We sell radio-controlled toys through retail chains. We need a stunt car for next season that moves in ways an ordinary toy car cannot, with lights, sound and a jet of cold water mist.

1. Movement: drives forwards, sideways and diagonally, and spins on the spot, on smooth floors and dry paving.
2. Performance: at least 10 km/h on the flat. Climbs a 1 in 10 ramp without straining the drive.
3. Play time: 20 minutes on a charge.
4. Charging: within 3 hours from the 5 V, 0.5 A USB Micro-B lead we pack. It must not drive while charging.
5. Control: a 2.4 GHz hand transmitter and a wrist bracelet, both sold with the car but designed separately. Reach 25 m.
6. Pack space: 310 x 250 x 135 mm. Mass up to 1 kg.
7. Ground clearance: at least 18 mm, for rug edges and cables.
8. Looks: a low racing wedge with a tinted canopy, rear wing and front splitter, in red and black. Large panels are not to be painted.
9. Mist: at least 8 ml of tap water, filled by the child. Spills must be led away from the electrics.
10. Handling: the wing will be used as a handle, so it takes a 70 N upward pull. A wing corner or splitter tip takes a 25 N downward push.
11. Safety: EN 71-1 and EN 62115, age 8 and up. The battery is reached only with a tool, and the fastener stays with its cover.
12. Volume and cost: 100,000 cars a year, at no more than 14 euros each ex works without the controllers.
13. Our plant: we mould plastics and assemble toys by hand with power screwdrivers. Our toolroom accepts at most one slide in a mould. Metal parts are bought in.

---

**What the brief means in newtons**

I design for 875 g, or 8.6 N. Taking rolling drag as 5 % of weight, the 1 in 10 ramp needs 8.6 x 0.15 = 1.3 N at the floor. The worst wheel load is the 25 N push plus the whole car on one wheel: 34 N. There is no suspension, so in normal driving two diagonal wheels may carry everything, 4.3 N each.

**Moving sideways**

1. *Four mecanum wheels, each with its own motor.* Every movement then comes from four wheel speeds.
   - Steered wheels of the same size sweep a circle of √(87² + 36²) = 94 mm. Two of them leave 62 mm of the 250 mm width for the body, and the motors double to eight.
   - Omni wheels set at 45 degrees each fill an 87 mm square, and the two at each end share no axle line, so they need four separate gearboxes.

2. *Wheels 87 mm across and 36 mm wide, wheelbase 166 mm, track 186 mm.* The outer faces are 222 mm apart. The belly lies 21.5 mm above the floor.

3. *Nine rollers a wheel, at 45 degrees.* Their axes lie 36.2 mm from the wheel's axis.
   - Each is 14.6 mm thick in the middle and 11.2 mm at the ends, so that its outline follows the 43.5 mm tread radius.
   - A TPE tyre is moulded over a PP core, which turns on a 2 mm steel pin.
   - Two ABS plates hold the pins. Their lugs end 1.5 mm inside the tread, so only rubber meets the floor.
   - The rollers at front right and rear left slant one way, the other two wheels the other way. Plates of opposite hands cannot be screwed together, because their screw holes miss by 6 degrees, or 2 mm. A complete wheel would still fit the wrong corner, so sunk bars mark the hand, one for front right and rear left and two for the others: in the outer plate, under the cap, and in the belly at each corner.

**Motor to floor**

4. *Brushed 130-size motors on one lithium cell.* The cost aim decides this: no encoders and no brushless controllers. Two cells in series would need a step-up charger and balancing on a 5 V lead. One cell needs neither.

5. *Three spur stages, 10:30, 12:34 and 14:36, together 21.9:1.*
   - Speed: 17,000 / 21.86 = 778 rpm, or 12.8 km/h unloaded. Rolling drag takes about 7 % of it, leaving 11.9 km/h.
   - Torque: 1.3 mN m x 21.9 x 0.8 = 0.023 N m per wheel at the motor's rating. The ramp needs 1.3 x 0.0435 / 4 = 0.014 N m with all four wheels pulling alike, but 0.028 N m, above the rating, if two diagonal wheels carry everything.
   - A moulded worm drive of the same ratio, at about 45 % efficiency, would give 0.013 N m and fall short on the ramp at the motor's rating.

6. *One gearbox per axle, split level with the shafts.* Two mirrored trains share it, and each gear pin serves both sides. Gears alternate between acetal and nylon, so unlike plastics mesh.

7. *A 5 mm C45 shaft in two acetal bushes.* As a slanted roller turns under the wheel, its contact with the floor moves up to 11 mm outboard of the wheel's middle. That is 23 mm from the step where the shaft narrows to 4 mm: 34 x 23 = 780 N mm, or about 125 MPa, which is low for this steel. Ball bearings would spend money on a load that plain bushes carry. A 7 mm hexagon drives the wheel and an M4 lock nut clamps it.

**Power without overloading a single cell**

8. *A protected 18650 cell, 1,200 mAh.* At 13 W it gives 3.5 A, and 1.2 / 3.5 = 0.34 h. The controller limits each motor to 1.7 A, which keeps the whole car to 7.7 A against the cell's 10 A.

9. *The power switch works a MOSFET's gate.* Its off contact closes the charger's return, so the car cannot drive while it charges.

**Water above the electronics**

10. *The tank sits at the tail, on the rear gearbox.* A wick carries water to a perforated piezo disc. A spring keeps the wick on the disc, and a silicone gasket seals the disc's edge. A rib on the tank's lid turns spills away from the boards, a foam ring seals the filler, and two holes in the floor drain the tail.

**A body in two colours, from straight-pull moulds**

11. *Red shell, black cowl, wing and chassis, all ABS.* Separate mouldings give the colours without painting panels. Only the small wheel caps are sprayed. The canopy is tinted polycarbonate, staked to the shell.

12. *The wing's two screws pass through shell and cowl.* A 70 N pull at the back of the wing's struts pries on their front edge, 7.7 mm ahead of the screws: 70 x 13.7 / 7.7 = 125 N, or 62 N on each screw. A 25 N push on the tip of an end plate acts about 35 mm outside a screw: 880 N mm on a blade about 31 mm long and 2.2 mm thick gives 35 MPa, close to the 40 MPa or so that ABS stands. At the end plate's rear corner, 24 mm behind the blade's middle, the push also twists the blade, which makes about 41 MPa in all.

13. *The splitter is nylon 6, with a spar under it.* A blade this thin would yield to a knock in polypropylene.

**How each family is made**

- Housings, body panels, gears, bushes and wheel plates: injection moulded, which suits 100,000 cars a year. Main walls are near 1.8 mm, with draft along the pull.
- Tank: the only mould with a slide, which forms the disc's seat and the wick's port. Its lid is welded on by ultrasound.
- Gasket and filler plug: pressed silicone.
- Shafts: formed from drawn wire, with rolled knurls and thread. Pins: cut from wire. The wick's spring: coiled stainless wire.
- Bought: motors, cell, switch, speaker, mist disc, wick, connectors, foam, screws, nuts and the threaded insert. The five circuit boards are etched and reflowed.

**Wires**

No cable crosses a moving joint. Motor leads leave the gearboxes downward, run along the floor and rise to keyed plugs on the main board. The canopy lamps' lead has slack, so the body can be lifted before it is unplugged.

**Order of assembly**

1. Press the pinions on the motors. Load each shaft with gear, bushes and hexagon driver.
2. Lay the shafts in the gearbox base, roll in the gears, then drop the motors in and slide them 3.4 mm into mesh. Grease, and screw on the lid.
3. Press nine pinned rollers into each inner plate and screw on the outer plate.
4. Weld the tank and fit the mist parts.
5. Press the door's threaded insert into the chassis. Fit splitter, battery socket, switch, charger, speaker, gearboxes, main board and tank to the chassis. Plug in their leads.
6. Build up the body, plug in its canopy lamps, lower it and drive six screws from below.
7. Fit each wheel at a corner with as many bars as its own, then nuts and caps. Connect the cell and close its door.

For service, the wheel caps unsnap to reach the nuts, and six screws free the body.

**Check against the brief**

1. Movement: the layout gives all four; roller friction when sliding sideways is to be tested.
2. Speed and ramp: 11.9 km/h and 0.014 of 0.023 N m by calculation. To be tested, since drag and gear efficiency are assumed. On two wheels the ramp overloads the motors, and two diagonal wheels alone also push the car sideways: either the chassis must be shown to twist enough to load all four, or one axle must be free to rock.
3. Play time: 20.5 minutes from a new cell, with almost no margin. To be tested; at 3.5 A an aged cell will fall short. With 80 % of its capacity left it lasts the 20 minutes at 1.2 x 0.8 x 3 = 2.88 A, or 10.7 W, so 0.62 A has to be saved. The controller therefore takes 1.5 s from rest to full speed and gives mist for at most 2 s in every 10; the top speed stays. The mist can save no more than 0.5 x 0.8 = 0.4 A, and the gentler starts must bring the rest. Whether they save enough is to be tested.
4. Charging: 1.2 / 0.5 = 2.4 h plus the final taper, to be tested. No driving while charging: met by the switch.
5. Reach of 25 m: to be tested, with a quarter-wave wire aerial.
6. Pack space: met, at 274 x 222 x 119 mm. Mass: 875 g by design, to be confirmed by weighing.
7. Clearance: met, 21.5 mm at the belly, the lowest place.
8. Looks and colours: met.
9. Water: met, about 10 ml. Spill paths are to be tested.
10. Handling loads: not yet met, and to be tested after the changes named here. The weak spots are the wing's blade, which at 41 MPa fails by calculation and must grow to about 2.8 mm thick, for 25 MPa, and a roller pin: 34 N on the middle of one roller gives 34 x 35.8 / 4 = 304 N mm, or about 390 MPa in 2 mm wire, near its yield, so the pins need a harder wire. The stress from a push on the splitter's tip has still to be worked out.
11. Safety: the tool-operated door with its captive screw is provided. Both standards are to be tested.
12. Volume: the processes suit it, but it isn't shown. At 36 rollers a car, 3.6 million a year must be moulded and pressed in by hand, so mould cavities and assembly time have to be worked out. Cost: not costed; parts and labour must be priced against the 14 euros before release. Brushed motors, one cell, open-loop control and moulded bushes serve it.
13. Plant: the slide limit is met, with one slide in one mould. Welding the tank, staking the canopy and pressing in the hot insert need equipment beyond power screwdrivers. An ultrasonic press with a tool for each does all three, and a hand press seats the pinions, gears and hexagons: will you buy both, or have these joints made outside?

Trade-offs I accept: without wheel-speed sensors the car may drift off line. The axles have no seals beyond the closed, greased housing. A complete wheel still fits the wrong corner, and only the bars guard against a mix-up, on the line and in service. This one stays open: each car must be driven sideways before it is packed, and the service sheet must explain the bars.

design.py (build123d, millimetres) builds the pieces and their assembly, and ends with product, the parts list, where each made piece names the folder of its shop programs. Its other words: bodies: what moves as one, the first standing still; joins: how the copies of a body hold; joints: a tree, each at 0 in the pose drawn; holds_by: the pair that keeps a setting, or hand, or load; stops: copies that meet at the end of a range; couples: gears, screws, belts and cables; rolls: how it runs on the floor; cables: drawn only; order: each copy with the way it comes from, and how far; show: about six seconds of the product at work; along: threaded on before the wire is fixed; yearly: how many are made in a year; spec: the ratings, loads, sizes and flows of such a product; drives: what moves each axis. Part 1 of 3:

FILE: design.py
"""Radio-controlled stunt car on four mecanum wheels, with lights, sound and a mist jet. +x is forward, +y is left."""

import math
from functools import cache

from build123d import *


# ---- Layout
AXLE_X, AXLE_Z, HALF_TRACK = 83, 43.5, 93
WALL, DRAFT = 1.8, 1
RIM_Z, DECK_T, FLOOR_Z = 32.5, 2, 21.5  # the shell stands on the chassis deck at RIM_Z
SIDES = (1, -1)

# ---- Thread-forming screws: diameter, length, pilot, clearance, boss
BIG_D, BIG_L, BIG_PILOT, BIG_CLEAR, BIG_BOSS = 2.6, 8, 2.15, 2.9, 5.4
SMALL_D, SMALL_L, SMALL_PILOT, SMALL_CLEAR, SMALL_BOSS = 2.3, 6, 1.9, 2.6, 4.8
LONG_L, TIP_ROOM = 8, 0.7  # the small screw is longer where it passes more than 1.4

# ---- Wheel: z is its axis, pointing outward from its middle
ROLLERS, ROLLER_ANGLE, ROLLER_D, ROLLER_END_D, TYRE_L = 9, 45, 14.6, 11.2, 32.8
ROLLER_CIRCLE = AXLE_Z - ROLLER_D / 2
GROOVE_W, GROOVE_DEPTH = 1.2, 1
CORE_L, CORE_D, COLLAR_D = 35.4, 7.8, 7.4
KEY_D, KEY_W = 9.8, 2  # a flange round the core's middle keys the tyre
PIN_D, PIN_BORE, ROLLER_PIN_L, PIN_FLOAT = 2, 2.1, 40.8, 0.5
SOCKET_W, SOCKET_MOUTH = 1.94, 3.2  # a socket leads its pin in and pinches it, so that a roller stays where it is put
LUG_IN, LUG_OUT, LUG_W, LUG_R = 17.9, 21.7, 8.8, 3.7  # along the roller from its middle
LUG_CLEAR = 1.5  # the lugs' tips are cut back inside the tread, so that only rollers meet the floor
GUSSET, GUSSET_AT, GUSSET_T = [(25, 0.4), (27.8, 0.4), (35, 9.6), (35, 13), (30.4, 15.4), (26.4, 16.4)], 28, 1.6  # under each lug: r, z; degrees
PLATE_Z, FACET_T = 18, 2.2
LUG_X = LUG_OUT * math.sqrt(2) - PLATE_Z  # where a lug's face leaves the plate's flat
SCALLOP = [(6.9, 35.4), (LUG_X, 34.6), (19.4, 32.4)]  # one ninth of the outline
NOTCH_ROOT = 16.9
PANEL, PANEL_DEPTH = [(7.3, 34.2), (11.5, 33.5), (11.5, 28.6), (5.4, 30.3)], 0.5
CUP_R, CAP_SEAT_Z = 25.5, 13.6
PLATE_SCREWS, PLATE_SCREW_R = 5, 20  # they tie the plates at the cup's wall, behind the spokes
DOWEL_Y, DOWEL_D, SCAR_Y = -11.2, 3, -7.2  # the dowel clocks the plates; a dimple takes the scar of the sprue
HEX_AF, HEX_L, HUB_D, SPIGOT_D = 7, 11, 11.6, 9
HUB_RIB_T, HUB_RIB_TOP = 1.2, 10.5  # a rib from each screw boss braces the hub
RING_R, RING_IN_R, RING_Z, RING_HOLES, RING_HOLE_R, RING_HOLE_D = 25.3, 21.9, 16, 10, 23.55, 1.5
SPOKES, DISH_Z, WINDOW_R, CAP_HUB_R, CAP_HUB_Z, CAP_HOLE_D = 5, 13.2, 17.3, 4.6, 9.8, 5.6
POCKET_R, POCKET_T = 14.6, 1.4  # floors between the spokes; beyond them the mould reaches the hooks
SPOKE_TURN = 3  # the first spoke stands so many degrees past the first roller
HAND_MARKS, MARK_SIZE, MARK_Y = {1: (0,), -1: (-1.5, 1.5)}, (1.2, 5, 0.5), 11  # sunk bars match each wheel to its corners: width, length, depth
HOOK_T, HOOK_BARB, HOOK_PLAY, HOOK_W, SLOT_ARC = 1.3, 0.7, 0.2, 5.4, 19

# ---- Shell: x, half width at the shoulder, height of the shoulder, height in the middle
HULL = [(-120, 19, 77, 80), (-100, 21, 80, 84), (-80, 23, 82.5, 86.5), (-60, 25, 84, 87.8), (-40, 26.5, 84.4, 88.6), (-20, 27.5, 84.2, 88.7),
        (0, 28, 83.4, 88), (20, 28, 82.2, 85.8), (40, 28.3, 80, 82), (60, 28.5, 76.3, 76.3), (80, 28.3, 69, 67.5), (100, 27.3, 58.4, 57),
        (120, 24.5, 43.8, 47), (140, 21.5, 27.6, 32.4)]
HULL_LEAN, TAIL_X, NOSE_X, NOSE_CORNER = 4.5, -102, 136.7, (130, 24)
NOSE_BAND = [(120, 48.2), (129, 42.5), (138, 35)]  # raised middle of the nose: x, z
CHEEK = [(100, 36.4, 35, 28.5, 44), (131, 23.7, 34.2, 21, 34.5), (138, 20.8, 34.1, 18, 34.4)]  # x, half width and height of rim and crease
FLARE = [(-12, 64.8), (14, 61), (40, 53), (68, 47.2)]  # side skirts: x, half width at the rim
FLARE_X, BAND_H = -7.4, 2.5
POD_R, POD_END, POD_RIB_R, POD_RIB_TOP = 16.5, 72, 4.5, 18.8
BULGE_X, BULGE_Z, BULGE_R = 6, 35.5, 14  # ahead of each axle
ROOTS = {AXLE_X: 46, -AXLE_X: 58}  # half width of the bulge at each axle
HUMP_X, HUMP_W, HUMP_Z = (-76, -34), 43, 55.2  # covers the rear motors; its corner stands 4 into the scoop's mouth
BAY_AT, BAY_SLOPE = (80, 62), -0.56  # sloping floor of the engine bay in the nose
PIPES, PIPE_D = [((80, 12), (78, 24)), ((90.5, 7), (86.5, 24)), ((101, 3), (96, 23))], 6.6
LAMP_WINDOW, LAMP_SCREWS, LAMP_Z = (16, 42, 5), (10, 48), 72
POD_SCREW_X, POD_SCREW_Y, SKIRT_SCREW = 10.2, 65.6, (26, 47)
TAIL_SLOT = 8.6  # half width

# ---- Canopy: x, half width and height of its edge, half width and height of its crease, top
CANOPY = [(-16, 13.5, 88.7, 11, 89.6, 90.2), (0, 15.8, 87.6, 10.6, 89.5, 90.7), (16, 17.3, 86, 9.8, 89.2, 91), (32, 17.8, 83.8, 8.8, 88.4, 90.9),
          (48, 16.8, 80.7, 7.8, 86.4, 89), (64, 14.4, 76, 6.5, 81.8, 84.2), (80, 10, 68.9, 4.7, 72.7, 74.7), (96, 3, 60.2, 1.5, 60.7, 61)]
CANOPY_T, PEG_D, PEG_HOLE = 1.3, 2.3, 2.45
STAKE_D, STAKE_AT, STAKE_T = 4, 2.1, 1  # the pegs' heads, melted over under the deck
PEGS = [(14, 13.6, 85.4), (62, 11.6, 75.6)]  # x, y, height of the deck there

# ---- Cowl: x, half width at the foot, half width under the ridge
COWL = [(-118, 45, 39), (-80, 46.8, 38), (-42, 46.6, 36.8), (-4, 38, 32)]
COWL_Z, RIDGE_Z, COWL_FLAT, COWL_T = 90, 98.8, 17, 1.9
SPINE = [(-68, 9, 89.4), (-47, 15.8, 92.2), (-26, 15.4, 93.2), (-5, 12.4, 92.8), (16, 9, 91.2)]  # x, half width, top
SPINE_TIP, SPINE_CORNER = 14.3, (-14, 13.6)
LIP = [(-64.5, 100), (-54, 84), (-44, 69.7), (-35, 56.5), (-27, 50.3), (-8.2, 43.3)]  # mouth of the scoop: x, z
COWL_TAIL = [(-115.5, 101), (-103, 84), (-89, 66.3), (-83, 63), (-72, 57), (-57, 46)]
COWL_SCREWS, WELL_Z = (-27, -48), 83
FILLER_X, FILLER_D, FILLER_Z = -74, 14, 92  # a collar with a funnel in it
SLEEVE_D, SEAL_D, SEAL_BORE, SEAL_T, SEAL_SQUEEZE = 13.2, 18, 9.2, 2.5, 0.7  # under the collar a sleeve presses a foam ring onto the tank
TETHER_X, TETHER_D, TETHER_EYE, TETHER_T = -90, 3, 8, 1.5  # the filler plug's strap hangs on a peg between wing and cowl

# ---- Wing
WING_FRONT, WING_REAR, WING_Z, WING_T = -83.3, -115.2, 101.2, 2.4
END_PLATE = [(-73.4, 95.4), (-82, 114.4), (-103, 115), (-123.4, 119.2), (-115, 98.8)]  # the third lies on the hollow top edge
END_PLATE_Y, END_PLATE_LEAN, END_PLATE_T = 42.7, 13, 2.2
WING_SCREW, WING_SCREW_L, TURRET_D = (-95, 12), 10, 9  # they pass turrets of the shell and tie down the cowl's tail as well
STRUT_X = (-101, -87.3)

# ---- Splitter: half its outline and its windows
SPLITTER_EDGE = [(147.5, 0), (145.5, 23), (141.5, 40), (136, 53), (128.5, 64), (121, 69.8), (114.5, 70.3), (112, 66)]
SPLITTER_BACK = [(116.5, 43), (119, 28), (102.8, 28)]  # its tongue bears on the front of the belly
SPLITTER_WINDOWS = [[(115.5, 65), (119.5, 65.5), (118, 50)], [(122.5, 62.5), (127.5, 58.5), (121.5, 43), (120.5, 50)],
                    [(130.5, 54.5), (135.5, 44), (124, 37.5)], [(137, 40), (140.5, 27.5), (133.5, 27.5), (126.5, 34.5)],
                    [(141.2, 23.5), (143.2, 9), (139, 9), (135.2, 23.5)]]
SPLITTER_T, SPLITTER_FLAT, SPLITTER_RISE = 2.2, 30, 4.2
SPLITTER_BORDER, BORDER_H = 2.6, 0.6  # raised along the front edge
SPLITTER_SCREW, SPLITTER_PEG, SPLITTER_PEG_D = (113, 15), (108, 23), 4  # the pegs take a knock on a tip
SPLITTER_SLOT = 4.8  # their holes are slots across the car, in which the nylon swells freely
SPLITTER_RIB = [(121.6, 0, 3), (120.6, 34, 3.4), (119.2, 44, 3.4), (119.3, 50, 2.1), (120.7, 64, 1.5)]  # a spar under it: x, y, width
SPLITTER_KEEL = [(34, 25), (50, 27.4), (64, 31)]  # the spar's lower edge: y, z
INSERT_T, INSERT_PAD, INSERT_SCREW, INSERT_SEAT = 1.6, 1.4, (73, 6.5), 61.2
SKIRT = [(-58.5, 49), (-52, 55), (-42, 60), (-26, 63.8), (FLARE_X, 64.6)]
SKIRT_BORDER = 4  # raised along the edge of each side plate
TUB_TOP, TUB_BOTTOM, TROUGH_Y = 41.5, 34, 32.5

# ---- Gearbox: the origin is on the axle, the motors lie toward -x
MODULE, PRESSURE_ANGLE, BACKLASH = 0.5, 20, 0.12
STAGES = [(10, 30, 0.3), (12, 34, 0.3), (14, 36, 0.2)]  # pinion, wheel, profile shift: 21.9 to 1
SPANS = [MODULE * (a + b) / 2 for a, b, _ in STAGES]
SECOND_X, FIRST_X, MOTOR_X = -SPANS[2], -SPANS[2] - SPANS[1], -sum(SPANS)
GEAR_FROM, GEAR_TO, GEAR_W, GEAR_GAP = 1.1, 10.8, 2.4, 0.6  # between the middle wall and the side wall
GEAR_FLOAT, OUTPUT_HUB_D, LEAD_IN = 0.5, 6.4, 0.4
SECOND_Y = 5
FIRST_Y = SECOND_Y + GEAR_W + GEAR_GAP
PINION_W, GEAR_PIN_L = 3.6, 25
GRIP, PINION_GRIP = 0.08, 0.04  # interference of moulded hubs on the axle and on the motor's shaft
MOTOR_D, MOTOR_FLATS, MOTOR_L, MOTOR_NOSE_D, MOTOR_TAIL_D, MOTOR_Y = 20, 15, 25, 6.15, 10, 13.2  # 130-size can
MOTOR_TAB = (4, 22.5, 10)  # solder tags: across, behind the face, from the axis
BED_L, MOTOR_SLIDE = 20.5, 3.4  # the base's bed ends short of the tags, so that a motor with its lead drops in and slides into mesh
CASE_T, CASE_R, CASE_W, FLANGE_T, TUBE_R, TUBE_END = 1.5, 9.8, 13.6, 2, 5.5, 71.5
SHAFT_D, SEAT_D, SHAFT_FROM, SHAFT_TO = 5, 4, 1.5, 100.8  # a knurled seat at each end
THRUST_D, THRUST_Y, SHOULDER_Y = 7, (8.5, 9.7), 81.5  # the shaft's collar takes a pull on the wheel, its shoulder the nut's clamp
THREAD_FROM, THREAD_PITCH, NUT = 92, 0.7, (7, 3.2, 5)  # M4, for an ISO 10511 lock nut: flats, height of the hexagon, height
BUSH_D, BUSH_BORE, BUSH_L, BUSH_FLANGE = 7.6, 5.1, 5.5, (9.6, 1)
BUSH_Y = (GEAR_TO + 0.15, TUBE_END)  # where their flanges bear
DRIVER_FROM, DRIVER_TO, DRIVER_D = 72.7, HALF_TRACK - 0.3, 9.4
LID_SCREWS, MOUNT_SCREW, LID_PEG = [(-17.5, 18), (8.8, 50)], (-10, 33), (8.8, 24)

# ---- Battery, switch, speaker and boards
CELL_D, CELL_L, CELL_Y = 18.6, 68, -4.7  # protected 18650 cell
BAY_X, BAY_Y, BAY_TOP = 34.9, 14.7, 42.4
DOOR_Z, DOOR_Y, DOOR_SLIDE, DOOR_SCREW_X, TONGUE_Y, TONGUE_W = FLOOR_Z + WALL + 0.1, 16.2, 3, 42, 12, 3.6
CELL_Z = DOOR_Z + CELL_D / 2
LATCH_D, LATCH_L, LATCH_THREAD, LATCH_NECK, LATCH_HEAD = 2.5, 10, 4, 1.8, (5, 2.1)  # the door's captive M2.5 screw
LATCH_Z, LATCH_LIP, LATCH_HOLE = DOOR_Z + 0.5, 1.4, 2.1  # its head lies flush in a cup; wound once through the lip, it stays in the door
EAR_Z, EAR_D = LATCH_Z + LATCH_L - LATCH_THREAD - 0.1, 8.2  # the undone thread drops into the door's ear
BRASS_D, BRASS_L, BRASS_BOSS = 3.5, 4, 7  # M2.5 insert
PLUG_AT, PLUG_SIZE, PLUG_BACK = (4, 11.4), (10, 5.2, 10.2), 6  # an XT30 pair on edge
BAY_HOLE, BAY_SLOT = (-17, 11.2), (11, 6)  # the XT30 passes it on its finished lead
PINCH_X, PINCH_GAP, PINCH_D, PINCH_H = -6, 1.5, 3, 5.4  # two posts on the bay's roof grip that lead
SWITCH_AT, SWITCH_PITCH, SWITCH_TRAVEL = (-4, -24.4, 29), 19, 3
CHARGE_SIZE, CHARGE_AT, CHARGE_HOLES = (22, 22), (7, 45, 34.5), [(-6.6, -6.6), (6.6, 2.6)]  # the charger lies in the left skirt
USB_AT, USB_W, USB_TOP = (-12.4, 6), 10, 4.7  # a tongue of it carries the USB Micro-B socket out through the skirt's rear wall
CHARGE_LAMP, CHARGE_LAMP_HOLE = (0, 8.2), 2  # its lamp shines up through the skirt
VENTS, DRAIN = [(46.5, 26.5), (50, 26.5), (53.5, 26.5)], (-92, 10)  # in the floor, under the motors and under the mist unit
SPEAKER_X, SPEAKER_D, SPEAKER_H, STRAP_Y, STRAP_T = -57, 28, 5, 19.5, 1.6
PAD_D, PAD_T, PAD_SQUEEZE = 14, 3, 1  # foam between the speaker and its strap
STRAP_Z = FLOOR_Z + WALL + SPEAKER_H + PAD_T - PAD_SQUEEZE
BOARD_T, THIN_BOARD_T, BOARD_HOLE = 1.6, 1.2, 2.7
MAIN_SIZE, MAIN_Z, MAIN_SCREW = (68, 54), 51, (30.6, 11)
MIST_SIZE, MIST_AT, MIST_SCREW_Y = (20, 32), (-48, 0, 67), 12.5
LAMP_SIZE = (46, 14)
RISER = (35.7, 25)  # the motors' leads rise at the board's ends
# JST plugs: pins, pitch, half length, the sides from the pins, and the height of their sockets
PLUGS = {"XH": (2, 2.5, 2.95, -2.65, 1.6, 7), "VH": (2, 3.96, 3.18, -4.04, 1.25, 11.1),
         "PH": (2, 2, 2.2, -2.05, 0.95, 5.7), "PH3": (3, 2, 3.2, -2.05, 0.95, 5.7), "PH4": (4, 2, 4.2, -2.05, 0.95, 5.7)}
PLUG_HEAD = 1.6

# ---- Mist unit
JET_Z, TANK_X, TANK_Y, TANK_Z, TANK_T, TANK_EAR_Y = 67, (-88, -60), 13.5, (60, 80), 1.6, 18  # holds about 10 ml
NECK_D, NECK_BORE, PLUG_D = 9, 6.2, 13
WELD_W, WELD_DEPTH = 0.7, 0.2  # a ridge on the lid melts into a groove in the tank's rim
BEAD_D, AIR_HOLE = 6.9, 1.3  # the plug's bead is squeezed 10 %; air follows the water in through its tab
DISC_D, DISC_T, GASKET_D, GASKET_T, GASKET_LIP = 16, 0.7, 20, 3.2, 0.8
GASKET_SQUEEZE = 0.75  # 19 % of back and lip together
DISC_X = TANK_X[0] - GASKET_T + GASKET_SQUEEZE  # the wick bears here
SEAT_X = DISC_X - DISC_T - GASKET_LIP  # the nozzle bears here
DISC_LEAD = 140  # where the disc's two leads leave its seat
WICK_D, WICK_L, SPRING_D, SPRING_WIRE, SPRING_L, SPRING_FREE = 8, 20, 7, 0.4, 8, 12
NOZZLE_D, NOZZLE_L, NOZZLE_T, NOZZLE_SCREW_Y, TAIL_LAMP_SIZE = 16, 16, 1.6, 15.8, (38.6, 24)


# ======== Features that many pieces share
def tan(degrees):
    return math.tan(math.radians(degrees))


def polar(r, degrees):
    """A point of a wheel, so many degrees clockwise from +y."""
    return r * math.sin(math.radians(degrees)), r * math.cos(math.radians(degrees))


def both(half):
    """An outline that is symmetric about y = 0, from its left half."""
    return [*half, *[(x, -y) for x, y in reversed(half) if y]]


def outline(points, r=0, plane=Plane.XY):
    """A polygon as a face, with corners of radius r."""
    face = Face(Wire.make_polygon([(*p, 0) for p in points]))
    return plane * (face.fillet_2d(r, face.vertices()) if r else face)


def rect(x0, x1, y0, y1, r=0):
    return outline([(x0, y0), (x1, y0), (x1, y1), (x0, y1)], r)


def line(a, b):
    return Edge.make_line(a, b)


def path(*points):
    return [line(a, b) for a, b in zip(points, points[1:])]


def prism(face, z0, z1, draft=DRAFT):
    """The face at z0, drawn up or down to z1 and narrowing on its way."""
    face, h = face if face.normal_at().Z > 0 else -face, abs(z1 - z0)
    solid = Solid.extrude_taper(face, Vector(0, 0, h), draft) if draft else Solid.extrude(face, (0, 0, h))
    return (solid if (z1 > z0) == (solid.center().Z > 0) else solid.mirror(Plane.XY)).moved(Pos(0, 0, z0))


def post(x, y, z0, z1, d, draft=0.6):
    """A round boss or core pin, d across at z0 and narrowing toward z1."""
    h, at = abs(z1 - z0), Plane((x, y, z0), x_dir=(1, 0, 0), z_dir=(0, 0, z1 - z0))
    return Solid.make_cone(d / 2, d / 2 - h * tan(draft), h, at) if draft else Solid.make_cylinder(d / 2, h, at)


def boss(x, y, tip, root, d):
    """A boss that is d across at its free end and thickens toward its root."""
    return post(x, y, tip, root, d, -0.6)


def across(face, y0, y1):
    """A side view (x, z), drawn from y0 to y1."""
    return Solid.extrude(Plane.XZ.offset(-y0) * face, (0, y1 - y0, 0))


def along(face, x0, x1):
    """A front view (y, z), drawn from x0 to x1."""
    return Solid.extrude(Plane.YZ.offset(x0) * face, (x1 - x0, 0, 0))


def barrel(face, y0, y1, z0, z1, draft=DRAFT):
    """A side view drawn from y0 to y1, whose ends lean in on the way from z0 to z1."""
    lean, box = abs(z1 - z0) * tan(draft), face.bounding_box()
    ends = along(outline([(y0, z0), (y1, z0), (y1 - lean, z1), (y0 + lean, z1)]), box.min.X - 1, box.max.X + 1)
    return (across(face, y0 - 1, y1 + 1) & ends).solids()[0]


def disc(x, y, r):
    return Face(Wire.make_circle(r, Plane((x, y, 0))))


def hexagon(flats):
    return outline([polar(flats / math.sqrt(3), 30 + 60 * k) for k in range(6)])


def turned(points, arc=360):
    """A profile (r, z), revolved about z."""
    return Solid.revolve(outline(points, plane=Plane.XZ), arc, Axis.Z)


def station(x, half, top):
    """A section across the car at x: the left side's edges (y, z), their mirror image, the top between them and a floor."""
    edges = [Edge.make_bezier(*[(x, s * y, z) for y, z in curve[::s]]) for s in SIDES for curve in half[::s]]
    (y0, z0), (y1, z1), k = half[0][0], half[-1][-1], len(half)
    roof = Edge.make_bezier((x, y1, z1), (x, 0, 2 * top - z1), (x, -y1, z1))
    return Wire([*edges[:k], roof, *edges[k:], line((x, -y0, z0), (x, y0, z0))])


def cut(*shapes):
    add(list(shapes), mode=Mode.SUBTRACT)


def keep(shape):
    add(shape, mode=Mode.INTERSECT)


def pair(shape):
    """A feature on the left and its mirror image on the right."""
    return [shape, shape.mirror(Plane.XZ)]


def pilot(x, y, face, way, through, small=False, long=False):
    """The cored hole for a screw that has passed through so much before it meets this face."""
    length, d = (LONG_L if long else SMALL_L, SMALL_PILOT) if small else (BIG_L, BIG_PILOT)
    return post(x, y, face - way, face + way * (length - through + TIP_ROOM), d)


def hand_bars(x, y, face, way, hand):
    """The sunk bars that show a wheel's hand: one for hand 1, two for the other."""
    width, length, depth = MARK_SIZE
    return [prism(rect(x + at - width / 2, x + at + width / 2, y - length / 2, y + length / 2), face - way, face + way * depth)
            for at in HAND_MARKS[hand]]


# ======== Wheels
def roller_place(k, hand=1):
    """Roller k of a wheel, its own z along its pin. Hand 1 is the front right and rear left wheel."""
    return Rot(0, 0, -hand * k * 360 / ROLLERS) * Pos(0, ROLLER_CIRCLE, 0) * Rot(0, hand * ROLLER_ANGLE, 0)


def core_skin():
    """The outside of a roller's core (r, z), from end to end."""
    half = [(KEY_D / 2, 0), (KEY_D / 2 - 0.05, KEY_W / 2), (CORE_D / 2, KEY_W / 2), (COLLAR_D / 2, CORE_L / 2)]
    return [*[(r, -z) for r, z in half[:0:-1]], *half]


def core_room():
    return turned([(0, -CORE_L / 2), *core_skin(), (0, CORE_L / 2)])


def make_roller_core():
    mouth = PIN_BORE / 2 + CORE_L / 2 * tan(0.55)
    with BuildPart() as core:
        add(turned([(mouth, -CORE_L / 2), *core_skin(), (mouth, CORE_L / 2), (PIN_BORE / 2, 0)]))
    return core.part


def make_roller_tyre():
    end, r = TYRE_L / 2, ROLLER_D / 2
    with BuildPart() as tyre:
        with BuildSketch(Plane.XZ):
            with BuildLine():
                ThreePointArc((ROLLER_END_D / 2, -end), (r, 0), (ROLLER_END_D / 2, end))
                Polyline((ROLLER_END_D / 2, end), (0, end), (0, -end), (ROLLER_END_D / 2, -end))
            make_face()
            with Locations((r, 0)):
                Rectangle(2 * GROOVE_DEPTH, GROOVE_W, mode=Mode.SUBTRACT)
        revolve(axis=Axis.Z)
        fillet([e for e in tyre.edges().filter_by(GeomType.CIRCLE) if abs(e.radius - ROLLER_END_D / 2) < 0.01], 0.6)
        cut(core_room())
    return tyre.part


def notch():
    """The V between two flats of a wheel plate: one side is a lug's face, the other runs beside the next roller."""
    root, (x, y) = Vector(LUG_X, NOTCH_ROOT, PLATE_Z), SCALLOP[2]
    valley = Vector(x, y, PLATE_Z + LUG_X - x) - root
    next_flat = Vector(*SCALLOP[0], PLATE_Z).rotate(Axis.Z, -360 / ROLLERS) - root
    rays = [Vector(0, 24, 0) - valley * 0.2, next_flat * 1.5 - valley * 0.2, valley]
    mouth = [root + valley * 1.5 + (ray - valley) * 1.2 for ray in (Vector(0, 18, 0), next_flat)]
    near = [root + (p - root - valley * 1.5) * 0.1 for p in mouth]
    return Solid.make_loft([Wire.make_polygon([root, *near]),
                            Wire.make_polygon([root + valley * 1.5, *[root + valley * 1.5 + (p - root - valley * 1.5) * 1.3 for p in mouth]])], True)


@cache
def wheel_rim():
    """What the inner and outer plates share: a cup with a zigzag rim and nine braced lugs with slanted sockets."""
    pitch = 360 / ROLLERS
    star = [tuple(Vector(*p).rotate(Axis.Z, -k * pitch))[:2] for k in range(ROLLERS) for p in SCALLOP]
    with BuildPart() as back:
        add(turned([(CUP_R + 0.4, -1), (CUP_R + WALL, CAP_SEAT_Z), (CUP_R + 4, PLATE_Z - FACET_T), (AXLE_Z, PLATE_Z - FACET_T), (AXLE_Z, -1)]))
        with PolarLocations(0, ROLLERS):
            cut(notch().moved(Pos(0, 0, -FACET_T)))
    with BuildSketch() as lug:
        flush = LUG_IN - (PLATE_Z - FACET_T) * math.sqrt(2)  # its upper edge runs into the rim's underside
        Polygon((flush, -9.4), (1, -9), (LUG_W / 2 + 1.2, -3.8), (LUG_W / 2 - 0.6, LUG_R), (flush, LUG_R), align=None)
        fillet(lug.vertices().group_by(Axis.Y)[-1], LUG_R - 0.3)
    ear = prism(lug.sketch.face(), LUG_IN, LUG_OUT, 2).moved(roller_place(0)) & post(0, 0, 0, 2 * PLATE_Z, 2 * (AXLE_Z - LUG_CLEAR) + 0.5, 1)
    end, r = (ROLLER_PIN_L + PIN_FLOAT) / 2, PIN_D / 2 + 0.02
    slot = across(outline([(-r, LUG_IN - 2), (-r, end), (r, end), (r + 4, end - 4), (r + 2, end - 6)]), -2, 2).moved(roller_place(0))
    seat = LUG_IN * math.cos(math.radians(ROLLER_ANGLE))  # the height at which a pin enters its lug
    cheek = [(SOCKET_MOUTH / 2, seat - 2.9), (SOCKET_W / 2 + 0.02, seat - 0.6), (SOCKET_W / 2 - 0.04, PLATE_Z)]
    socket = slot & along(outline([(ROLLER_CIRCLE + s * y, z) for s in SIDES for y, z in cheek[::s]]), 0, 30)
    gusset = along(outline(GUSSET), -2, 2) & prism(rect(-GUSSET_T / 2, GUSSET_T / 2, 0, AXLE_Z), PLATE_Z, 0, 0.6)
    with BuildPart() as rim:
        add(prism(outline(star), 0, PLATE_Z, 0))
        with PolarLocations(0, ROLLERS):
            cut(notch())
        cut(back.part)
        with PolarLocations(0, ROLLERS):
            add([ear.solids()[0], gusset.solids()[0].rotate(Axis.Z, -GUSSET_AT)])
            cut(socket.solids()[0])
        cut(turned([(0, WALL), (CUP_R - 1.3, WALL), (CUP_R - 0.9, CAP_SEAT_Z), (CUP_R, CAP_SEAT_Z), (CUP_R + 0.1, RING_Z - 0.5),
                    (CUP_R + 0.7, RING_Z - 0.5), (CUP_R + 5.4, PLATE_Z + 1), (0, PLATE_Z + 1)]))
        split(bisect_by=Plane.XY.offset(PLATE_Z), keep=Keep.BOTTOM)
    return rim.part


def hook_slot(inside, outside, arc, turn):
    """An opening in a wheel plate's floor for one of the cap's hooks."""
    return turned([(inside, -3), (outside, -3), (outside, 3), (inside, 3)], arc).rotate(Axis.Z, 90 + turn - arc / 2)


PLATE_SCREW_AT = [polar(PLATE_SCREW_R, SPOKE_TURN + k * 360 / PLATE_SCREWS) for k in range(PLATE_SCREWS)]
HOOK_TURN = SPOKE_TURN + 180 / SPOKES


def make_outer_plate(hand=1):
    with BuildPart() as plate:
        add(wheel_rim())
        with PolarLocations(0, ROLLERS):
            cut(prism(outline(PANEL), PLATE_Z + 0.1, PLATE_Z - PANEL_DEPTH, 10))
        with Locations(PLATE_SCREW_AT):
            Cylinder(BIG_CLEAR / 2, 4 * WALL, mode=Mode.SUBTRACT)
        cut(post(0, 0, -1, 3, SPIGOT_D + 0.2, 0), post(0, DOWEL_Y, -1, 3, DOWEL_D + 0.2, 0))
        cut(*hand_bars(0, MARK_Y, WALL, -1, hand))
        with PolarLocations(0, SPOKES):
            cut(hook_slot(WINDOW_R - 0.3, WINDOW_R + HOOK_T + 1.2, SLOT_ARC, -HOOK_TURN))
        if hand < 0:
            mirror(about=Plane.YZ, mode=Mode.REPLACE)
    return plate.part


def make_inner_plate(hand=1):
    """Its cup opens toward the car, so it is drawn turned over."""
    side = [(HUB_D / 2 - 0.5, 1), (PLATE_SCREW_R, 1), (PLATE_SCREW_R, BIG_L - 0.5), (PLATE_SCREW_R - BIG_BOSS / 2, BIG_L - 0.5), (HUB_D / 2 - 0.5, HUB_RIB_TOP)]
    rib = along(outline(side), -2, 2) & prism(rect(-HUB_RIB_T / 2, HUB_RIB_T / 2, 0, CUP_R), HEX_L, 0, -0.6)
    with BuildPart() as plate:
        add(wheel_rim())
        add(post(0, 0, 1, HEX_L, HUB_D + 0.4))
        add([post(0, 0, 0, -WALL, SPIGOT_D, 3), post(0, DOWEL_Y, 0, -WALL, DOWEL_D, 3)])
        cut(post(0, SCAR_Y, 0, 0.4, 4, 30))
        cut(prism(hexagon(HEX_AF + 0.1), HEX_L, 0.3, 0.55), post(0, 0, HEX_L + 0.1, HEX_L - 0.9, HEX_AF + 2, 45))
        Cylinder(SEAT_D / 2 + 0.15, 4 * WALL, mode=Mode.SUBTRACT)
        with PolarLocations(0, PLATE_SCREWS, SPOKE_TURN):
            add([boss(0, PLATE_SCREW_R, BIG_L, 1, BIG_BOSS), rib.solids()[0]])
            add(prism(rect(-0.7, 0.7, PLATE_SCREW_R + 2, CUP_R), 1, BIG_L - 0.5))
            cut(pilot(0, PLATE_SCREW_R, 0, 1, WALL))
        with PolarLocations(0, SPOKES):
            cut(hook_slot(WINDOW_R - 1.8, WINDOW_R + HOOK_T + 1.2, SLOT_ARC + 2, HOOK_TURN))
        if hand < 0:
            mirror(about=Plane.YZ, mode=Mode.REPLACE)
    return plate.part


def cap_window(grow):
    """A window between two spokes, about +y, widened by grow."""
    r, half = WINDOW_R + grow, 180 / SPOKES
    corner, waist, foot = polar(r, 15.5 + 3.2 * grow), polar(12.8 + grow, 21 + 3.5 * grow), polar(CAP_HUB_R + 0.8, half - 22)
    left = lambda p: (-p[0], p[1])
    return Face(Wire([Edge.make_three_point_arc(left(corner), (0, r), corner), *path(corner, waist, foot, left(foot), left(waist), left(corner))]))


def make_wheel_cap():
    """Five spokes with sloping pockets between them, inside a mock beadlock ring; five hooks hold it."""
    bead, under, waist = 1.3, DISH_Z - WALL, 12.7
    barb = WINDOW_R - 0.2 - HOOK_BARB
    hook = [(barb, under), (barb, -HOOK_PLAY - 0.5), (WINDOW_R + 0.1, -2.6), (WINDOW_R + HOOK_T - 0.3, -2.6), (WINDOW_R + HOOK_T + 0.1, under)]
    spoke = [(8.8, 0.7, CAP_HUB_Z, DISH_Z + 0.3), (13, 1.2, under, DISH_Z + 1.7), (16.9, 1.8, under, DISH_Z + 1.2)]  # radius, half width, foot, top
    floor = [(CAP_HUB_R + 0.4, CAP_HUB_Z - WALL), (POCKET_R, under - 0.8)]
    back = [(POCKET_R + 1.6, floor[1][1] - POCKET_T + 0.3), (CAP_HUB_R - 0.4, floor[0][1] - POCKET_T)]
    with BuildPart() as pocket:
        add(prism(cap_window(0.2), RING_Z, -HOOK_PLAY, 1.4))
        cut(along(outline([(0, -1), (0, floor[0][1]), *floor, (POCKET_R + 0.3, -1)]), -RING_R, RING_R))
    with BuildPart() as zigzag:
        add(post(0, 0, 0, 2.6, 2 * (waist + bead), 2))
        with PolarLocations(0, SPOKES, 180 / SPOKES):
            add(prism(cap_window(bead + 0.15), 0, 2.6, 2))
        cut(post(0, 0, 3, -1, 2 * waist + 0.1, 2))
    with BuildPart() as cap:
        add(turned([(CAP_HOLE_D / 2, CAP_HUB_Z - 0.6), (CAP_HUB_R, CAP_HUB_Z), (waist - 0.5, DISH_Z - 1), (19.7, DISH_Z), (RING_IN_R, RING_Z),
                    (RING_R - 0.1, RING_Z), (RING_R, CAP_SEAT_Z),
                    (RING_IN_R + 0.3, CAP_SEAT_Z), (20.5, under), (POCKET_R + 1.8, under - 0.4), *back, (CAP_HOLE_D / 2, CAP_HUB_Z - WALL)]))
        add(zigzag.part.moved(Pos(0, 0, under + 0.2)))
        with PolarLocations(0, SPOKES):
            add(Solid.make_loft([Wire.make_polygon([(-w - 0.4, y + out, low), (w + 0.4, y + out, low), (w, y, high), (-w, y, high)])
                                 for out, (y, w, low, high) in zip((-0.1, 0, 0.1), spoke)], True))
        with PolarLocations(0, SPOKES, 180 / SPOKES):
            add((turned(hook) & prism(rect(-HOOK_W / 2, HOOK_W / 2, waist, RING_R), DISH_Z, -3, 1.5)).solids()[0])
            cut(pocket.part)
        with Locations((0, 0, RING_Z)), PolarLocations(RING_HOLE_R, RING_HOLES, 90):
            Hole(RING_HOLE_D / 2, 1.2)
    return cap.part


# ======== Shell
def steepness(rows, k, column):
    """How much deeper than its thickness a wall lies under a sloping line."""
    a, b = rows[max(k - 1, 0)], rows[min(k + 1, len(rows) - 1)]
    return math.hypot(1, (b[column] - a[column]) / (b[0] - a[0]))


@cache
def hull(wall=0):
    """The wedge of the body, from below the rim to the deck; with a wall, the room in it."""
    sections, low = [], 10 - wall
    for k, (x, w, shoulder, top) in enumerate(HULL):
        w, shoulder, top = w - wall, shoulder - wall * steepness(HULL, k, 2), top - wall * steepness(HULL, k, 3)
        foot, r = w + (shoulder - low) * tan(HULL_LEAN), 0.8 if wall else 1.4
        side = [(foot, low), ((foot + w) / 2 + (shoulder - low) / 50, (low + shoulder) / 2), (w + 0.12 * r, shoulder - r)]
        sections.append(station(x, [side, [side[-1], (w, shoulder), (w - r, shoulder + (top - shoulder) * 2 * r / w)]], top))
    return Solid.make_loft(sections)


def plan(wall=0):
    """The round nose and the square tail, seen from above."""
    (x, y), far = NOSE_CORNER, POD_END + 8
    reach = 1.3
    tip = lambda s: (NOSE_X - (NOSE_X - x) * reach**2 - wall, s * y * reach)
    return Face(Wire([Edge.make_three_point_arc(tip(-1), (NOSE_X - wall, 0), tip(1)),
                      *path(tip(1), (x - 15, far), (TAIL_X + wall, far), (TAIL_X + wall, -far), (x - 15, -far), tip(-1))]))


def cheeks(wall=0):
    """The facets that widen the nose toward the front axle."""
    sections = []
    for x, w, band, up, z in CHEEK:
        edge, crease = (w - wall - 0.1, band - wall / 2), (up - wall, z - wall / 2)
        sections.append(station(x, [[(w - wall + 0.2, RIM_Z - 3), edge], [edge, crease]], crease[1]))
    return Solid.make_loft(sections, True)


def flare(wall=0):
    """The hollow-sided skirts behind the front wheels."""
    sections, band = [], RIM_Z + BAND_H - wall / 2
    for k, (x, w) in enumerate(FLARE):
        w, fall, full = w - wall * 1.1, wall * 0.7, k / (len(FLARE) - 1)
        sweep = [(w - 0.1, band), (w - 14 + 13 * full, 48 + 9 * full - fall), (31 + 5 * full - wall, 59 + 3 * full - fall),
                 (26.5 - wall, 79 - 9 * full - fall)]
        sections.append(station(x, [[(w + 0.1, RIM_Z - 3), (w - 0.1, band)], sweep], sweep[-1][1]))
    rear, front = FLARE_X + wall, FLARE[-1][0] - 0.5 - 1.8 * wall
    side = outline([(rear - 1.2, RIM_Z - 4), (rear + 15, 82), (front - 20 + wall, 82), (front - 0.3, 45), (front, RIM_Z - 4)])
    return (Solid.make_loft(sections) & across(side, -POD_END, POD_END)).solids()[0]


def pod(wall=0):
    """The upper half of an axle's housing, about the axle: a barrel with rounded ends."""
    r, end = POD_R - wall, POD_END - wall
    face = outline([(0, -end), (r, -end + 0.6), (r, end - 0.6), (0, end)])
    face = face.fillet_2d(2.6 - wall, [v for v in face.vertices() if v.X > 1])
    return Solid.revolve(face, 180, Axis((0, 0, 0), (0, -1, 0)))


def pod_rib(wall=0):
    r, end = POD_RIB_R - wall, POD_END - 3.5 - wall
    face = Face(Wire([Edge.make_three_point_arc((r, end - r), (r * 0.6, end - r * 0.2), (0, end)), line((0, end), (0, -end)),
                      Edge.make_three_point_arc((0, -end), (r * 0.6, r * 0.2 - end), (r, r - end)), line((r, r - end), (r, end - r))]))
    top = Solid.revolve(face, 360, Axis.Y).rotate(Axis.Y, 90)
    return top.moved(Pos(0, 0, POD_RIB_TOP - POD_RIB_R))


def pod_root(x, wall=0):
    """Where an axle's housing leaves the body it reaches down to the rim, and bulges forward."""
    r, low, back = BULGE_R - wall, RIM_Z - 3, x - POD_R + wall
    front, top = (x + BULGE_X + r, BULGE_Z), (x + BULGE_X, BULGE_Z + r)
    face = Face(Wire([Edge.make_three_point_arc(front, (x + BULGE_X + 0.8 * r, BULGE_Z + 0.6 * r), top),
                      *path(top, (back, AXLE_Z), (back - 0.3, low), (front[0] + 0.1, low), front)]))
    return barrel(face, wall - ROOTS[x] - 0.3, ROOTS[x] + 0.3 - wall, low, 50)


def hump(wall=0):
    face = outline([(HUMP_X[0] + wall, RIM_Z - 3), (HUMP_X[1] - wall, RIM_Z - 3), (HUMP_X[1] - wall - 0.5, HUMP_Z - wall),
                    (HUMP_X[0] + wall + 0.5, HUMP_Z - wall)])
    face = face.fillet_2d(10 - wall, face.vertices().group_by(Axis.Y)[-1])
    return barrel(face, wall - HUMP_W, HUMP_W - wall, RIM_Z - 3, HUMP_Z + 1)


def bay_z(x):
    return BAY_AT[1] + BAY_SLOPE * (x - BAY_AT[0])


def bay_outline(grow, lift):
    """The engine bay's U round the tip of the canopy, lift above its floor and widened by grow."""
    at = lambda x, y: (x, y, bay_z(x) + lift)
    rail = [(66 - 1.6 * grow, 22 + grow), (82, 22.2 + grow), (100, 21.2 + grow), (116 + 0.7 * grow, 19.4 + grow)]
    tongue = [(105.6 - grow, 3.9 - 0.55 * grow), (95, 9 - 0.7 * grow), (81, 15 - 0.7 * grow), (66.5 - 1.2 * grow, 20.2 - 0.7 * grow)]
    curve = lambda points, s: Edge.make_spline([at(x, s * y) for x, y in points[::s]], parameters=[0, 1, 2, 3])
    join = lambda a, b, s: line(*[at(x, s * y) for x, y in (a, b)[::s]])
    nose = Edge.make_bezier(at(*rail[-1]), at(131.5 + 1.3 * grow, 0), at(rail[-1][0], -rail[-1][1]))
    return Wire([curve(rail, 1), nose, curve(rail, -1), join(tongue[-1], rail[0], -1), curve(tongue, -1),
                 line(at(tongue[0][0], -tongue[0][1]), at(*tongue[0])),
                 curve(tongue, 1), join(tongue[-1], rail[0], 1)])


def engine_bay(wall=0):
    return Solid.make_loft([bay_outline(wall, 0), bay_outline(wall + 3.2, 12)], True)


def pipe(a, b, d=PIPE_D, rise=1.6):
    """A half-round bar that lies on the floor of the engine bay, from a to b."""
    a, b = (Vector(x, y, bay_z(x)) for x, y in (a, b))
    up = Vector(-BAY_SLOPE, 0, 1).normalized()
    at = Plane(a, x_dir=up.cross(b - a), z_dir=b - a)
    face = Face(Wire([Edge.make_bezier((-d / 2, 0), (-d / 2, d / 2 + rise), (d / 2 - 0.62 * (d / 2 + rise), d / 2 + rise), (d / 2, 0)),
                      line((d / 2, 0), (-d / 2, 0))]))
    face = face if at.x_dir.X > 0 else face.mirror(Plane.YZ)
    return Solid.extrude(at * face, b - a)


SHELL_SCREWS = [*[(x - POD_SCREW_X, s * POD_SCREW_Y, AXLE_Z) for x in ROOTS for s in SIDES],
                *[(SKIRT_SCREW[0], s * SKIRT_SCREW[1], RIM_Z) for s in SIDES]]


def shell_body(wall):
    """Hull, cheeks, skirts, hump and axle covers as one body; with a wall, the room in them."""
    with BuildPart() as body:
        add([hull(wall), cheeks(wall)])
        if not wall:
            add(Solid.make_loft([station(x, [[(12.5, z - 3.6), (9.8, z - 1.1)]], z) for x, z in NOSE_BAND]))
        keep(prism(plan(wall), RIM_Z - wall, 100, 2))
        add(flare(wall))
        add(hump(wall))
        for x in ROOTS:
            add(pod_root(x, wall))
            add([part(wall).moved(Pos(x, 0, AXLE_Z)) for part in (pod, pod_rib)])
    return body.part


def make_shell():
    deck, (cx, cy, cz) = COWL_Z - COWL_T, CHARGE_AT
    with BuildPart() as room:
        add(shell_body(WALL))
        cut(engine_bay(WALL - 0.2))
        for x, y, z in SHELL_SCREWS:
            cut(boss(x, y, z, z + 22, BIG_BOSS))
        cut(*[boss(x, 0, LAMP_Z, 90, SMALL_BOSS) for x in LAMP_SCREWS])
        cut(*[boss(INSERT_SCREW[0], s * INSERT_SCREW[1], INSERT_SEAT, 80, SMALL_BOSS) for s in SIDES])
        cut(*[boss(x, 0, WELL_Z - WALL, 92, BIG_BOSS + 4) for x in COWL_SCREWS])
        add(pair(boss(*WING_SCREW, deck - WALL, 80, BIG_BOSS)))
    with BuildPart() as shell:
        add(shell_body(0))
        split(bisect_by=Plane.XY.offset(RIM_Z))
        cut(engine_bay())
        for a, b in PIPES:
            add(pair(pipe(a, b)))
        add([*pair(boss(*WING_SCREW, deck, 81.5, TURRET_D)), boss(FILLER_X, 0, deck - 0.1, 85, FILLER_D + 4)])
        cut(room.part, *pair(post(*WING_SCREW, deck + 1, deck - 3, BIG_CLEAR, 0)))
        for x, half in ROOTS.items():  # the chassis closes the axle housings from below
            cut(*pair(prism(rect(x - POD_R - 1, x + POD_R + 0.6, half - WALL - 0.6, POD_END), RIM_Z - 1, AXLE_Z)))
            cut(*pair(prism(rect(x + POD_R - 2, x + POD_R + 6, half - 10, half + 1), RIM_Z - 1, BULGE_Z)))
            cut(across(disc(x, AXLE_Z, TUBE_R + 0.1), POD_END - 4, POD_END + 1), across(disc(x, AXLE_Z, TUBE_R + 0.1), -POD_END - 1, 4 - POD_END))
        cut(along(tail_slot(), TAIL_X - 1, TAIL_X + 6))
        cut(*[post(x, y, z - 1, z + 9.5, BIG_PILOT) for x, y, z in SHELL_SCREWS])
        cut(*[pilot(x, 0, LAMP_Z, 1, THIN_BOARD_T, True) for x in LAMP_SCREWS])
        cut(*[pilot(INSERT_SCREW[0], s * INSERT_SCREW[1], INSERT_SEAT, 1, INSERT_PAD, True) for s in SIDES])
        for x in COWL_SCREWS:
            cut(boss(x, 0, WELL_Z, 92, BIG_BOSS + 0.5), post(x, 0, WELL_Z + 1, WELL_Z - 3, BIG_CLEAR, 0))
        cut(prism(rect(*LAMP_WINDOW[:2], -LAMP_WINDOW[2], LAMP_WINDOW[2], 3), 90, 77))
        cut(*[post(x, s * y, z + 3, z - 4, PEG_HOLE, 0) for x, y, z in PEGS for s in SIDES])
        cut(post(FILLER_X, 0, 92, 82, FILLER_D + 1.2))
        port = cy + USB_AT[1]
        cut(prism(rect(FLARE_X - 1, FLARE_X + 6, port - USB_W / 2 - 0.3, port + USB_W / 2 + 0.3), RIM_Z - 1, cz + USB_TOP),
            post(cx + CHARGE_LAMP[0], cy + CHARGE_LAMP[1], cz + 3, 50, CHARGE_LAMP_HOLE, -1))
    return shell.part


def tail_slot(play=0):
    """The slot in the tail through which the nozzle passes as the shell is lowered."""
    r = TAIL_SLOT - play
    return Face(Wire([Edge.make_three_point_arc((r, JET_Z), (0, JET_Z + r), (-r, JET_Z)),
                      *path((-r, JET_Z), (-r - 0.6, RIM_Z - 1), (r + 0.6, RIM_Z - 1), (r, JET_Z))]))


# ======== Canopy
def dome(wall=0):
    sections = []
    for k, (x, w, edge, crease_w, crease, top) in enumerate(CANOPY):
        sink = wall * steepness(CANOPY, k, 5)
        w, crease_w, edge, crease, top = w - wall, crease_w - wall * 0.3, edge - sink * 0.8, crease - sink, top - sink
        bow = (0.4 * crease_w + 0.6 * w, 0.62 * crease + 0.38 * edge)
        sections.append(station(x, [[(w + 0.4, edge - 5 - wall), (w, edge)], [(w, edge), bow, (crease_w, crease)]], top))
    return Solid.make_loft(sections)


def spine_tip(grow=0):
    """The point of the cowl's spine, which lies in the canopy's rear."""
    x, y = SPINE_CORNER
    return outline(both([(SPINE_TIP + 2 * grow, 0), (x - 4, y + grow + 4 * y / (SPINE_TIP - x))]))


def make_canopy(staked=True):
    """It leaves the mould with plain pegs, whose ends are staked inside the shell."""
    tip = CANOPY[-1][0]
    with BuildPart() as canopy:
        add(dome())
        cut(*pair(prism(outline([(tip - 2.2, 4.6), (tip + 0.2, 1.4), (tip + 3, 1.4), (tip + 3, 4.6)]), 70, 50, 2)))
        with BuildPart(mode=Mode.PRIVATE) as room:
            add(dome(CANOPY_T))
            keep(prism(rect(-8, tip - 4, -30, 30), 40, 95))
            cut(prism(spine_tip(CANOPY_T + 0.3), 95, 80))
            for x, y, z in PEGS:
                cut(*pair(prism(rect(x - 1.7, x + 1.7, y - 1.7, y + 7, 1.4), z + 10, z - 6)))
        cut(room.part)
        cut(hull().moved(Pos(0, 0, 0.04)))
        cut(prism(spine_tip(0.2), 95, 80))
        for x, y, z in PEGS:
            head = (post(x, y, z, z - STAKE_AT - STAKE_T, STAKE_D, 0) & hull(WALL).moved(Pos(0, 0, -0.03))).solids()[0]
            tail = STAKE_T if staked else head.volume / (math.pi * (PEG_D - 0.1) ** 2 / 4)
            add(pair(post(x, y, z + 1.1, z - STAKE_AT - tail + 0.1, PEG_D)))
            if staked:
                add(pair(head))
    return canopy.part


# ======== Cowl
def cowl_body(wall=0):
    """Flanks, scoops and rear deck; with a wall, the room under them."""
    sections = []
    for x, foot, neck in COWL:
        foot, neck, ridge, flat = foot - wall, neck - wall, RIDGE_Z - wall, COWL_Z - wall
        flank = [(foot + 0.1, RIM_Z - 2), (foot - 0.5, 66), (neck, ridge - 3.3 + wall * 0.7)]
        crest = [flank[-1], (neck - 1 + wall * 0.3, ridge + 1.6 - wall * 0.4), (neck - 6.5 + wall * 1.5, ridge - 0.8 + wall * 0.1)]
        slope = [crest[-1], (COWL_FLAT + 4 + wall * 0.4, flat + 2), (COWL_FLAT + wall * 0.3, flat)]
        sections.append(station(x, [flank, crest, slope], flat))
    return Solid.make_loft(sections)


def spine(wall=0):
    low = COWL_Z - WALL - 2
    return Solid.make_loft([station(x, [[(w + 0.2 - wall * 2.2, low - wall), (w - wall * 2.2, COWL_Z - 0.6 - wall)],
                                        [(w - wall * 2.2, COWL_Z - 0.6 - wall), (5 - wall * 0.2, top - wall)]], top + 0.3 - wall)
                            for x, w, top in SPINE])

def make_cowl():
    ridge_y, deck = 33, COWL_Z - COWL_T
    mouth = Face(Wire([Edge.make_spline(LIP), *path(LIP[-1], (LIP[-1][0] + 0.3, RIM_Z - 3), (20, RIM_Z - 3), (20, 105), (LIP[0][0], 105), LIP[0])]))
    tail = Face(Wire([Edge.make_spline(COWL_TAIL[:3]), Edge.make_spline(COWL_TAIL[2:]),
                      *path(COWL_TAIL[-1], (COWL_TAIL[-1][0] + 1, RIM_Z - 3), (-125, RIM_Z - 3), (-125, COWL_TAIL[0][1]), COWL_TAIL[0])]))
    with BuildPart() as cowl:
        add(cowl_body())
        cut(cowl_body(COWL_T))
        cut(*pair(across(mouth, ridge_y, 60)), prism(rect(-30, 20, -ridge_y - 0.5, ridge_y + 0.5), 85, 20, 0))
        cut(prism(outline(both([(20, 0), (20, ridge_y + 0.8), (LIP[0][0] + 3, ridge_y + 0.8), (LIP[0][0] + 1.7, ridge_y + 0.1), (-36, COWL_FLAT - 1.5), (-36, 0)])), 100, 80, 1.5))
        cut(across(tail, -60, 60))
        split(bisect_by=Plane.XY.offset(RIM_Z))
        with BuildPart(mode=Mode.PRIVATE) as ridge:
            add(spine())
            split(bisect_by=Plane.XY.offset(deck))
            keep(prism(outline(both([(SPINE_TIP, 0), (SPINE_CORNER[0] - 10, SPINE_CORNER[1] * (1 + 10 / (SPINE_TIP - SPINE_CORNER[0]))),
                                     (-75, 20)])), deck - 1, 96))
        add(ridge.part)
        cut((spine(WALL) & prism(outline(both([(SPINE_TIP - 4.5, 0), (-30, 19), (-56, 19)])), 80, 96)).solids()[0])
        for x, roof in zip(COWL_SCREWS, (2.3, 1.3)):
            add(boss(x, 0, WELL_Z, COWL_Z + roof, BIG_BOSS))
            cut(pilot(x, 0, WELL_Z, 1, WALL))
        with Locations([(WING_SCREW[0], s * WING_SCREW[1], COWL_Z) for s in SIDES]):
            Hole(BIG_CLEAR / 2, 4)
        bore, low = NECK_D / 2 + 0.3, TANK_Z[1] + TANK_T + SEAL_T - SEAL_SQUEEZE
        add([post(FILLER_X, 0, COWL_Z - 0.5, FILLER_Z, FILLER_D, 2), boss(FILLER_X, 0, low, deck + 0.5, SLEEVE_D)])
        with Locations((FILLER_X, 0, 0)):
            cut(turned([(0, low), (bore + 0.2, low), (bore, COWL_Z), (FILLER_D / 2 - 1.3, FILLER_Z), (0, FILLER_Z)]))
        with Locations((TETHER_X, 0, COWL_Z)):
            Hole(TETHER_D / 2 + 0.15, 4)
    return cowl.part


# ======== Wing
def make_wing():
    under, crest = WING_Z - WING_T / 2, WING_Z - 0.6
    nose, tail, lip = (WING_FRONT, crest), (WING_REAR, crest), (WING_REAR + 0.3, WING_Z + 0.4)
    blade = Face(Wire([Edge.make_bezier(nose, (WING_FRONT - 0.4, WING_Z + 2.4), (-100, WING_Z + 1.2), lip),
                       *path(lip, tail, (WING_REAR + 2, under), (WING_FRONT - 1.5, under), nose)]))
    side = Face(Wire([Edge.make_three_point_arc(*END_PLATE[1:4]), *path(*END_PLATE[3:], *END_PLATE[:2])]))
    side = side.fillet_2d(1.2, side.vertices())
    out = lambda z: END_PLATE_Y + (z - END_PLATE[0][1]) * tan(END_PLATE_LEAN)
    inner = out(crest) - END_PLATE_T - 0.7
    front = outline([(out(94), 94), (out(121), 121), (out(121) - END_PLATE_T + 0.4, 121), (inner, crest), (inner + 0.12, 94)])
    with BuildPart() as wing:
        add(pair((across(side, 35, 55) & along(front, -130, -70)).solids()[0]))
        add(across(blade, -inner - 1.5, inner + 1.5))
        add(pair(boss(*WING_SCREW, COWL_Z, WING_Z, BIG_BOSS)))
        add(pair(prism(rect(*STRUT_X, WING_SCREW[1] - 0.8, WING_SCREW[1] + 0.8), WING_Z - 0.5, COWL_Z)))
        cut(*pair(post(*WING_SCREW, COWL_Z - 1, under, BIG_PILOT)))
        add(boss(TETHER_X, 0, COWL_Z - COWL_T + 0.2, WING_Z, TETHER_D))
    return wing.part


# ======== Nose insert
def facets(*stations):
    """A faceted ridge on the floor of the engine bay: x, y, half width of its foot and of its top, height."""
    return Solid.make_loft([Wire.make_polygon([(x, y - foot, bay_z(x) - 0.6), (x, y + foot, bay_z(x) - 0.6),
                                               (x + (0.3 if k == 0 else -0.3), y + top, z), (x + (0.3 if k == 0 else -0.3), y - top, z)])
                            for k, (x, y, foot, top, z) in enumerate(stations)], True)


def make_nose_insert():
    """The mock engine under the bay: a sloping tray with a keel, a cross bar and fins."""
    deep = INSERT_T * math.hypot(1, BAY_SLOPE)
    slab = lambda top, low: across(outline([(55, bay_z(55) + top), (130, bay_z(130) + top), (130, bay_z(130) + low), (55, bay_z(55) + low)]), -30, 30)
    x, y = INSERT_SCREW
    with BuildPart() as insert:
        add(slab(0, -deep))
        keep(prism(outline(both([(124.7, 2.5), (123, 11), (116.9, 20.9), (100, 23.3), (64, 24.2)])), 33, 80))
        add(facets((106.6, 0, 3.6, 2.6, 50.4), (114, 0, 3.2, 1.9, 48.4), (123.2, 0, 1.6, 0.5, 44.8)))
        cut(facets((108.8, 0, 1.8, 1, 49.8), (119, 0, 1, 0.4, 46.2)).moved(Pos(0, 0, -1.6)))
        add(pair(pipe((109.6, 2), (105.5, 19.5), 5.6, 1.2)))
        add(pair(facets((106.4, 17.4, 2.2, 0.5, 51.4), (115.6, 16.2, 2.2, 0.5, 45.2))))
        add(pair(facets((108, 11.6, 1.5, 0.4, 48.2), (119.5, 11, 1.5, 0.4, 44))))
        add(pair(facets((109, 6.6, 1.3, 0.4, 47.6), (121.6, 5.6, 1.3, 0.4, 43.4))))
        add((prism(rect(x - 4.6, x + 5, -y - 4.6, y + 4.6, 4), 72, INSERT_SEAT - INSERT_PAD) & slab(-0.8, -15)).solids()[0])
        cut(prism(rect(x - 3.1, x + 3.1, -y - 3.1, y + 3.1, 2.9), 72, INSERT_SEAT))
        cut(*[post(x, s * y, INSERT_SEAT + 1, INSERT_SEAT - 3, SMALL_CLEAR, 0) for s in SIDES])
    return insert.part


# ======== Splitter
def splitter_front(depth):
    """The blade from ahead: flat in the middle, swept up at its tips."""
    top, tip = RIM_Z - DECK_T, POD_END + 1
    sweeps = [Edge.make_tangent_arc((s * SPLITTER_FLAT, z), (s, 0), (s * tip, z + SPLITTER_RISE)) for s in SIDES for z in (top, top - depth)]
    flats = [line((-SPLITTER_FLAT, z), (SPLITTER_FLAT, z)) for z in (top, top - depth)]
    ends = [line((s * tip, top + SPLITTER_RISE), (s * tip, top + SPLITTER_RISE - depth)) for s in SIDES]
    return along(Face(Wire([*sweeps, *flats, *ends])), 100, 155)


def border(points, width, beyond=0):
    """A strip inside an edge that runs counterclockwise through the points."""
    edge = Edge.make_spline(points)
    places = [k / (2 * len(points)) for k in range(2 * len(points) + 1)]
    beside = lambda way: Edge.make_spline([edge @ t + (edge % t).rotate(Axis.Z, 90) * way for t in places])
    outer, inner = beside(-beyond) if beyond else edge, beside(width)
    return Face(Wire([outer, line(outer @ 1, inner @ 1), inner, line(inner @ 0, outer @ 0)]))


def make_splitter():
    top = RIM_Z - DECK_T
    edge = [*[(x, -y) for x, y in SPLITTER_EDGE[:0:-1]], *SPLITTER_EDGE]
    middle = [*[(x, -y, w) for x, y, w in SPLITTER_RIB[:0:-1]], *SPLITTER_RIB]
    rib = outline([(x + s * w / 2, y) for s in SIDES for x, y, w in middle[::s]])
    low, keel = SPLITTER_KEEL[0][1], [*SPLITTER_KEEL, (SPLITTER_KEEL[-1][0], top + SPLITTER_RISE)]
    run_out = along(outline([(s * y, z) for s in SIDES for y, z in keel[::s]]), 100, 155)
    with BuildPart() as splitter:
        with BuildSketch(Plane.XY.offset(FLOOR_Z)):
            with BuildLine():
                Spline(edge)
                Polyline(edge[-1], *both(SPLITTER_BACK), edge[0])
            make_face()
            for window in SPLITTER_WINDOWS:
                add(pair(outline(window, 0.55)), mode=Mode.SUBTRACT)
        extrude(amount=15)
        keep(splitter_front(SPLITTER_T + BORDER_H).moved(Pos(0, 0, BORDER_H)))
        field = rect(100, 155, -POD_END, POD_END) - border(edge, SPLITTER_BORDER, 1)
        cut(prism(field.faces().sort_by(SortBy.AREA)[-1], FLOOR_Z, top + 10, 0) & splitter_front(2).moved(Pos(0, 0, 2)))
        add((prism(rib, top + SPLITTER_RISE, low - 1) & run_out & splitter_front(top - FLOOR_Z)) - splitter_front(1))
        with Locations([(SPLITTER_SCREW[0], s * SPLITTER_SCREW[1], top) for s in SIDES]):
            Hole(BIG_CLEAR / 2)
        with BuildSketch(Plane.XY.offset(top)):
            with Locations([(SPLITTER_PEG[0], s * SPLITTER_PEG[1]) for s in SIDES]):
                SlotOverall(SPLITTER_SLOT, SPLITTER_PEG_D + 0.1, rotation=90)
        extrude(amount=-SPLITTER_T, mode=Mode.SUBTRACT)
    return splitter.part
